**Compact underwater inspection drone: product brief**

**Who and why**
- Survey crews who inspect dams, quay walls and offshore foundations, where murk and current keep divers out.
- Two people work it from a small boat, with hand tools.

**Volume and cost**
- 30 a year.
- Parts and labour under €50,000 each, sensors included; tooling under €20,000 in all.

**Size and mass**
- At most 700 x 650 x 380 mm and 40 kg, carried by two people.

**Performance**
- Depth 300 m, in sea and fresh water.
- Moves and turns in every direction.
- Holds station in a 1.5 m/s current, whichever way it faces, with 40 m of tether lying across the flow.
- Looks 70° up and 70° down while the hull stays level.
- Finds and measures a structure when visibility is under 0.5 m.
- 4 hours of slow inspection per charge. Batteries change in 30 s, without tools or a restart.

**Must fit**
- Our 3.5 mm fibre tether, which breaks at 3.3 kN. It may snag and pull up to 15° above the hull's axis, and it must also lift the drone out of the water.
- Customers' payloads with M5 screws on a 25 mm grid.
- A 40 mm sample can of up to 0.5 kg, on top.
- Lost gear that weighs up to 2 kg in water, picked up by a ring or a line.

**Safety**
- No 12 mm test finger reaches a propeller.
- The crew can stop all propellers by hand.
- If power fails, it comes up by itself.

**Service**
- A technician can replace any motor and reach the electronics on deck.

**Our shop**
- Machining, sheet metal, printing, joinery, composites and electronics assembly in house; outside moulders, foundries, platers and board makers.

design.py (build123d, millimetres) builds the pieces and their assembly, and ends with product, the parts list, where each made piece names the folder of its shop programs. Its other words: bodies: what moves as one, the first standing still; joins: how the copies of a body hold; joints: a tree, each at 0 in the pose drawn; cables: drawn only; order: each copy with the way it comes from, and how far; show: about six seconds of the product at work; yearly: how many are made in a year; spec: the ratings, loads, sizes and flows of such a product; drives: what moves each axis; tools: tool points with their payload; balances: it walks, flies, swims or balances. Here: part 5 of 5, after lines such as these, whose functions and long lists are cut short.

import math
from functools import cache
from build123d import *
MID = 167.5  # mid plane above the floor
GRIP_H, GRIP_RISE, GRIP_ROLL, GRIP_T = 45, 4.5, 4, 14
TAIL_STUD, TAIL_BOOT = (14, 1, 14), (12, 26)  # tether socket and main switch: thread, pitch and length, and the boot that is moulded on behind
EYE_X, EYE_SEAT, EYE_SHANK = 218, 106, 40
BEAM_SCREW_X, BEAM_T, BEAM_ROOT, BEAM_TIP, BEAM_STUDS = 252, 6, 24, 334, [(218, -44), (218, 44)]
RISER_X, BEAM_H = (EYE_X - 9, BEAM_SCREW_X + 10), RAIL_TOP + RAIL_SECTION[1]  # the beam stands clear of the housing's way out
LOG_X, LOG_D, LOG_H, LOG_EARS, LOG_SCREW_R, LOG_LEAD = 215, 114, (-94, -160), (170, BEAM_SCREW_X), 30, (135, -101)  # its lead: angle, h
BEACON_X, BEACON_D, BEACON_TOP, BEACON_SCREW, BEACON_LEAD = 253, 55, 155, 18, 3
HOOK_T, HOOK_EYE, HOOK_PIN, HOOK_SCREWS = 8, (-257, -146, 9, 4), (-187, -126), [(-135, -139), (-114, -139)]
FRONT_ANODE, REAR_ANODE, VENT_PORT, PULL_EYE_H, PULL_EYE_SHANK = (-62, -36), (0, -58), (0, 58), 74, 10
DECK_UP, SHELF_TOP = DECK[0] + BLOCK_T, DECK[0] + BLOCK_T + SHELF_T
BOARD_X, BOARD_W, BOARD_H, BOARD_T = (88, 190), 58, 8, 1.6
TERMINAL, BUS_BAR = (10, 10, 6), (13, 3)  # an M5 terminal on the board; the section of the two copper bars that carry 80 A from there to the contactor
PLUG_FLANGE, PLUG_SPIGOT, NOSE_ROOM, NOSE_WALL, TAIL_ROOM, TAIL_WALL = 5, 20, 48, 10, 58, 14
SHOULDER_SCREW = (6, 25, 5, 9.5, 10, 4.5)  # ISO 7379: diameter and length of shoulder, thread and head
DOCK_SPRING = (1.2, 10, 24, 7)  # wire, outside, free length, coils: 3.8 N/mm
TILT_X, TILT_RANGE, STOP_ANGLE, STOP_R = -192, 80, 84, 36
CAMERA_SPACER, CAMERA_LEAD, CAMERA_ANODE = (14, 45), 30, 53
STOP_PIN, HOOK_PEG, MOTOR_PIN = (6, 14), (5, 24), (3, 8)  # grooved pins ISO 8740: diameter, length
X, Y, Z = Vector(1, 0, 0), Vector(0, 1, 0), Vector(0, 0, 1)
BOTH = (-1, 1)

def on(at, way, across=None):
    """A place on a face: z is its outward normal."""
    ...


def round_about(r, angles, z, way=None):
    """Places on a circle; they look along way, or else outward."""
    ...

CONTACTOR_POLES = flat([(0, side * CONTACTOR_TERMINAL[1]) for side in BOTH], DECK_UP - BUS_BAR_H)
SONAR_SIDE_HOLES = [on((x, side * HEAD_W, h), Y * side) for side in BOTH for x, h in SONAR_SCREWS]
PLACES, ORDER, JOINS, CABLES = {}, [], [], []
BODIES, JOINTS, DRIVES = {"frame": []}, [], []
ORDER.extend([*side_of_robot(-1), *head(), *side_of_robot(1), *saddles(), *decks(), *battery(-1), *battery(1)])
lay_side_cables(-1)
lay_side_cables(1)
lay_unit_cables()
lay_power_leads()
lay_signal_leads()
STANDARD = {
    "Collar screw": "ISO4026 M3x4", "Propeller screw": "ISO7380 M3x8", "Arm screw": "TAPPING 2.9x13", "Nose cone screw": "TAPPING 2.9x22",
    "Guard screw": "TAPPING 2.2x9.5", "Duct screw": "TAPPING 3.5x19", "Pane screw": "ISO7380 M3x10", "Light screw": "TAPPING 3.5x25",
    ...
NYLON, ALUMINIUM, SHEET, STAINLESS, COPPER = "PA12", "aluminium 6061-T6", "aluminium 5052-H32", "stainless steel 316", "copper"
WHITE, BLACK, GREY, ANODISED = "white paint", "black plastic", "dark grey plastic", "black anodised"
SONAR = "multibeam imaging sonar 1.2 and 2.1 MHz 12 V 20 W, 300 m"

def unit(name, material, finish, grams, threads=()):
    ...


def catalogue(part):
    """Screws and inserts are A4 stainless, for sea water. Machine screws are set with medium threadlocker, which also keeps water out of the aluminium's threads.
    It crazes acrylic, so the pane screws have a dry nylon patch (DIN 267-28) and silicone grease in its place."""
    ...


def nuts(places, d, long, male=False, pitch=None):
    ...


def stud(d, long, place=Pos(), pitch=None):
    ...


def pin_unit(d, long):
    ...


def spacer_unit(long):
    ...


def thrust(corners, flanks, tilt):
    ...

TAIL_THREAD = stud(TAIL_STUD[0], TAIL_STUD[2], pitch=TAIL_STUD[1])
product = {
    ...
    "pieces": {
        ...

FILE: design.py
        "Dock spring": unit("compression spring {:g} x {:g} x {:g}, {} coils, ground ends".format(*DOCK_SPRING), STAINLESS, STAINLESS, 2.2),
        "Plug screw": unit("shoulder screw ISO 7379 6 x 25, M5", STAINLESS, STAINLESS, 9.5, stud(*SHOULDER_SCREW[2:4])),
        "Battery socket": unit("wet-mate coaxial bulkhead socket M16 2 + 2-pole 80 V 60 A, with face seal and plugged leads", STAINLESS, STAINLESS, 65, stud(16, NOSE_WALL, Pos(0, 0, NOSE_WALL))),
        "Cell pack": unit("lithium-ion battery 14S2P 21700 50.4 V 10 Ah with fuse, thermistor and protection board: charge and discharge switch, precharge, enable and data line", "PC", "blue plastic", 2100),
        "Stop pin": pin_unit(*STOP_PIN),
        "Hook pin": pin_unit(*HOOK_PEG),
        "Motor pin": pin_unit(*MOTOR_PIN),
        "Motor controller": unit("sensorless motor controller 80 V 20 A with 220 uF, idle 20 mA", ALUMINIUM, "aluminium", 32),
        "Leak probe": unit("leak probe 5 V", "PC", "white plastic", 2),
        "Contactor": unit("contactor 80 V 100 A with M5 terminals, coil 12 V 2 W with plugged lead", "PBT-GF30", BLACK, 110, nuts(CONTACTOR_POLES, 5, 8)),
        "Board terminal": unit("solder-in screw terminal M5 85 A", "brass C360", "tin", 4.5, nuts([Pos(0, 0, TERMINAL[2])], 5, TERMINAL[2])),
        "Brake chopper": unit("brake chopper, on at 63 V, with resistor 4 ohm, 20 W and 1 kW peak", ALUMINIUM, "aluminium", 70),
        "Ideal diode": unit("ideal diode module 100 V 60 A", ALUMINIUM, "aluminium", 30),
        "Network switch": unit("network switch and sensor hub 12 V 4 W, with fused 12 V ports, and two fused 5 V ports on an input of their own", ALUMINIUM, "aluminium", 110),
        "Computer": unit("embedded computer 12 V 25 W with heat spreader", ALUMINIUM, "aluminium", 260),
        "Flight controller": unit("flight controller with inertial unit 12 V 3 W", ALUMINIUM, "aluminium", 110),
        "Light driver": unit("dimmable LED driver, up to 75 V in, 36 V 1.6 A out", ALUMINIUM, "aluminium", 28),
        "Fibre converter": unit("fibre media converter 12 V 2 W", ALUMINIUM, "aluminium", 35),
        "Converter": unit("half-brick DC-DC converter 36-75 V to 12 V 12 A, with baseplate and solder pins", ALUMINIUM, BLACK, 105),
        "Board spacer": spacer_unit(DECK_UP - BOARD_H),
        "Camera spacer": spacer_unit(CAMERA_SPACER[1]),
        "Stereo camera": unit("stereo camera board 1080p 12 V 3 W", "FR4", BLACK, 45),
        "Window": unit("glass window 20 x 5", "glass", "clear", 4),
        "Sonar": unit(SONAR, ALUMINIUM, ANODISED, 975, nuts(SONAR_SIDE_HOLES, 4, 10)),
        "Sonar bezel": unit(SONAR, ALUMINIUM, "#1b9be0 plastic", 5),
        "Liner": unit("self-adhesive nylon slide strip 12 x 2", "PA6", BLACK, 3),
        "Velocity log": unit("Doppler velocity log 500 kHz 12 V 4 W, 300 m", "acetal (POM)", BLACK, 1300, nuts(round_about(LOG_SCREW_R, (45, 135, 225, 315), LOG_H[0], Z), 5, 12)),
        "Beacon": unit("acoustic positioning beacon 12 V 6 W with NiMH standby battery, 300 m", ALUMINIUM, ANODISED, 420, nuts([on((side * BEACON_SCREW, 0, 0), -Z) for side in BOTH], 5, 12)),
        "Antenna": unit("GNSS and radio antenna with compass 5 V 1 W, 300 m", "acetal (POM)", BLACK, 150),
        "Stop switch": unit("sealed stop switch 24 V 1 A, 300 m", "acetal (POM)", BLACK, 40),
        "Carry loop": unit("sewn hand loop of 25 mm polyester webbing, with a 10 mm neck to hitch round an eye", "fabric", "black fabric", 18),
        "Strap": unit("hook and loop strap 25 mm", "fabric", "black fabric", 6),
        "Main switch": unit("potted rotary switch M14 x 1 24 V 1 A with moulded boot and cable, 300 m on all sides", STAINLESS, BLACK, 38, TAIL_THREAD),
        "Tether socket": unit("inline fibre-optic socket with mounting thread M14 x 1, potted and moulded on to its cable, 300 m on all sides", STAINLESS, STAINLESS, 43, TAIL_THREAD),
        "Socket nut": unit("thin nut M14 x 1", STAINLESS, STAINLESS, 5, nuts([Pos(0, 0, 4)], TAIL_STUD[0], 4, pitch=TAIL_STUD[1])),
        "Eye bolt": unit("eye bolt M6 x 40", STAINLESS, STAINLESS, 20, stud(6, EYE_SHANK)),
        "Pull eye": unit("eye bolt M6 x 10", STAINLESS, STAINLESS, 13, stud(6, PULL_EYE_SHANK)),
        "Anode": unit("zinc anode 26 x 7", "zinc", "zinc", 22),
        "Small anode": unit("zinc anode 16 x 5", "zinc", "zinc", 5),
        "Trim nut": catalogue("ISO7040 M5"),
        **{name: catalogue(part) for name, part in STANDARD.items()}},
    "bodies": BODIES,
    "joins": JOINS,
    "joints": JOINTS,
    "drives": DRIVES,
    "tools": [{"on": "Hook-1", "at": [HOOK_EYE[0], 0, MID + HOOK_EYE[1]], "payload_kg": 2}],
    # Rails
    #   Battery, 42 to 58.8 V: two packs of 504 Wh, 45 A each. A 9 mm four-core cable runs from each dock to an ideal diode in the housing, so that an empty dock is dead.
    #     A pack precharges and switches its output on only while the main switch joins its enable contact to minus. It is charged, sealed, through its socket.
    #     Its data contact gives charge and temperature to the flight controller, and takes the order to switch off.
    #   Thrust, 50 V 80 A: through the contactor and its two bus bars; a 15 A fuse and a 5 mm lead to each controller.
    #     A transistor first fills the rail's 2.7 mF through 10 ohm, in 0.15 s. The controllers idle at 0.22 A in all, which leaves it 2.2 V low; the contactor closes within 5 V.
    #     The transistor opens then, or after 0.3 s, so that a shorted rail puts 104 J at most into the resistor; its 5.9 A also blow the branch's 2 A fuse.
    #     A brake chopper takes the rotors' energy from 63 V, and a suppressor the spikes; all that hangs on these two rails bears 72 V or more. Their fuses break 1,000 A at 80 V.
    #   Lights, 50 V 2.5 A: a fuse and a 3 mm lead to each of two drivers.
    #   12 V 12 A: from the converter on its own board, with a fuse each for computer, hub, flight controller and tilt servo. The tilt servo's feed passes the relay.
    #   Sensors, 5 V 0.5 A: from a short-proof regulator of their own on the board, on a core of the hub's lead, to its two 5 V ports.
    #   Stop, 12 V 0.3 A and 5 V: the board's own converters feed the coils of relay and contactor, and the watchdog.
    # Loads; each cable from outside ends in a moulded plug at the front cap, and the connector's own lead goes on inside
    #   Ten thrusters, 400 W and 8 A peak: a 5 mm three-core lead and feed each, to its own controller; no brake or encoder, the windings give the angle.
    #   Tilt servo with its encoder: a plug and a coiled lead in its can, and a 4 mm cable to the board.
    #   Stereo camera and sonar (4.5 mm), side sonars, velocity log and beacon (4 mm): to the hub, 12 V and data.
    #   Depth gauge and antenna (3.5 mm), 0.25 A together: to the hub, 5 V and data. Each voltage has its own pin in the plugs, so that a wrong connector does no harm.
    #   Tether: 3.5 mm fibre from the tail socket to the fibre converter. Main switch: a 3.5 mm cable to the board, and on to both packs.
    #   Two lights, 56 W each: 3.5 mm cables to their drivers, which the flight controller dims; a thermal cut-out lies in series in each.
    #   Leak probe: a 2 mm lead to the watchdog, which only raises the alarm. Packs, thrust, link and beacon stay on, and the flight controller surfaces, from 300 m in 5 minutes.
    #     If the supply is lost, the robot floats up, and the beacon answers on its standby battery.
    #   Stop switch: a 3.5 mm cable to the board, in series with both coils, so that it cuts all thrusters and the tilt servo; the watchdog opens the same circuit if the flight controller falls silent.
    # Clips along the cables, and the plugs at the modules inside the housing, are not drawn
    "cables": CABLES,
    "order": ORDER,
    "show": [{"light": True, "seconds": 0.5}, thrust(4, 8, TILT_RANGE), thrust(10, 12, -TILT_RANGE), thrust(6, 18, -20), thrust(12, 24, 0)],
    # The housings are built for 30 bar from outside
    "spec": {"size": [605, 590, 335], "grams": 35000, "volts": 50.4, "ip": 68, "run_hours": 4, "loads": [
        {"on": "Tail beam-1", "newtons": 3300, "way": [0.96, 0, 0.28], "at": [BEAM_TIP - 13, 0, MID + BEAM_H + BEAM_T / 2]},  # the tether at its breaking load
        {"on": "Port bow-1", "newtons": 350, "way": [0, 0, 1], "at": [-35, -277, MID + GRIP_H]},  # half the weight on a grip, with a jolt
        {"on": "Hook-1", "newtons": 20, "way": [0, 0, -1], "at": [HOOK_EYE[0], 0, MID + HOOK_EYE[1]]}]},
}
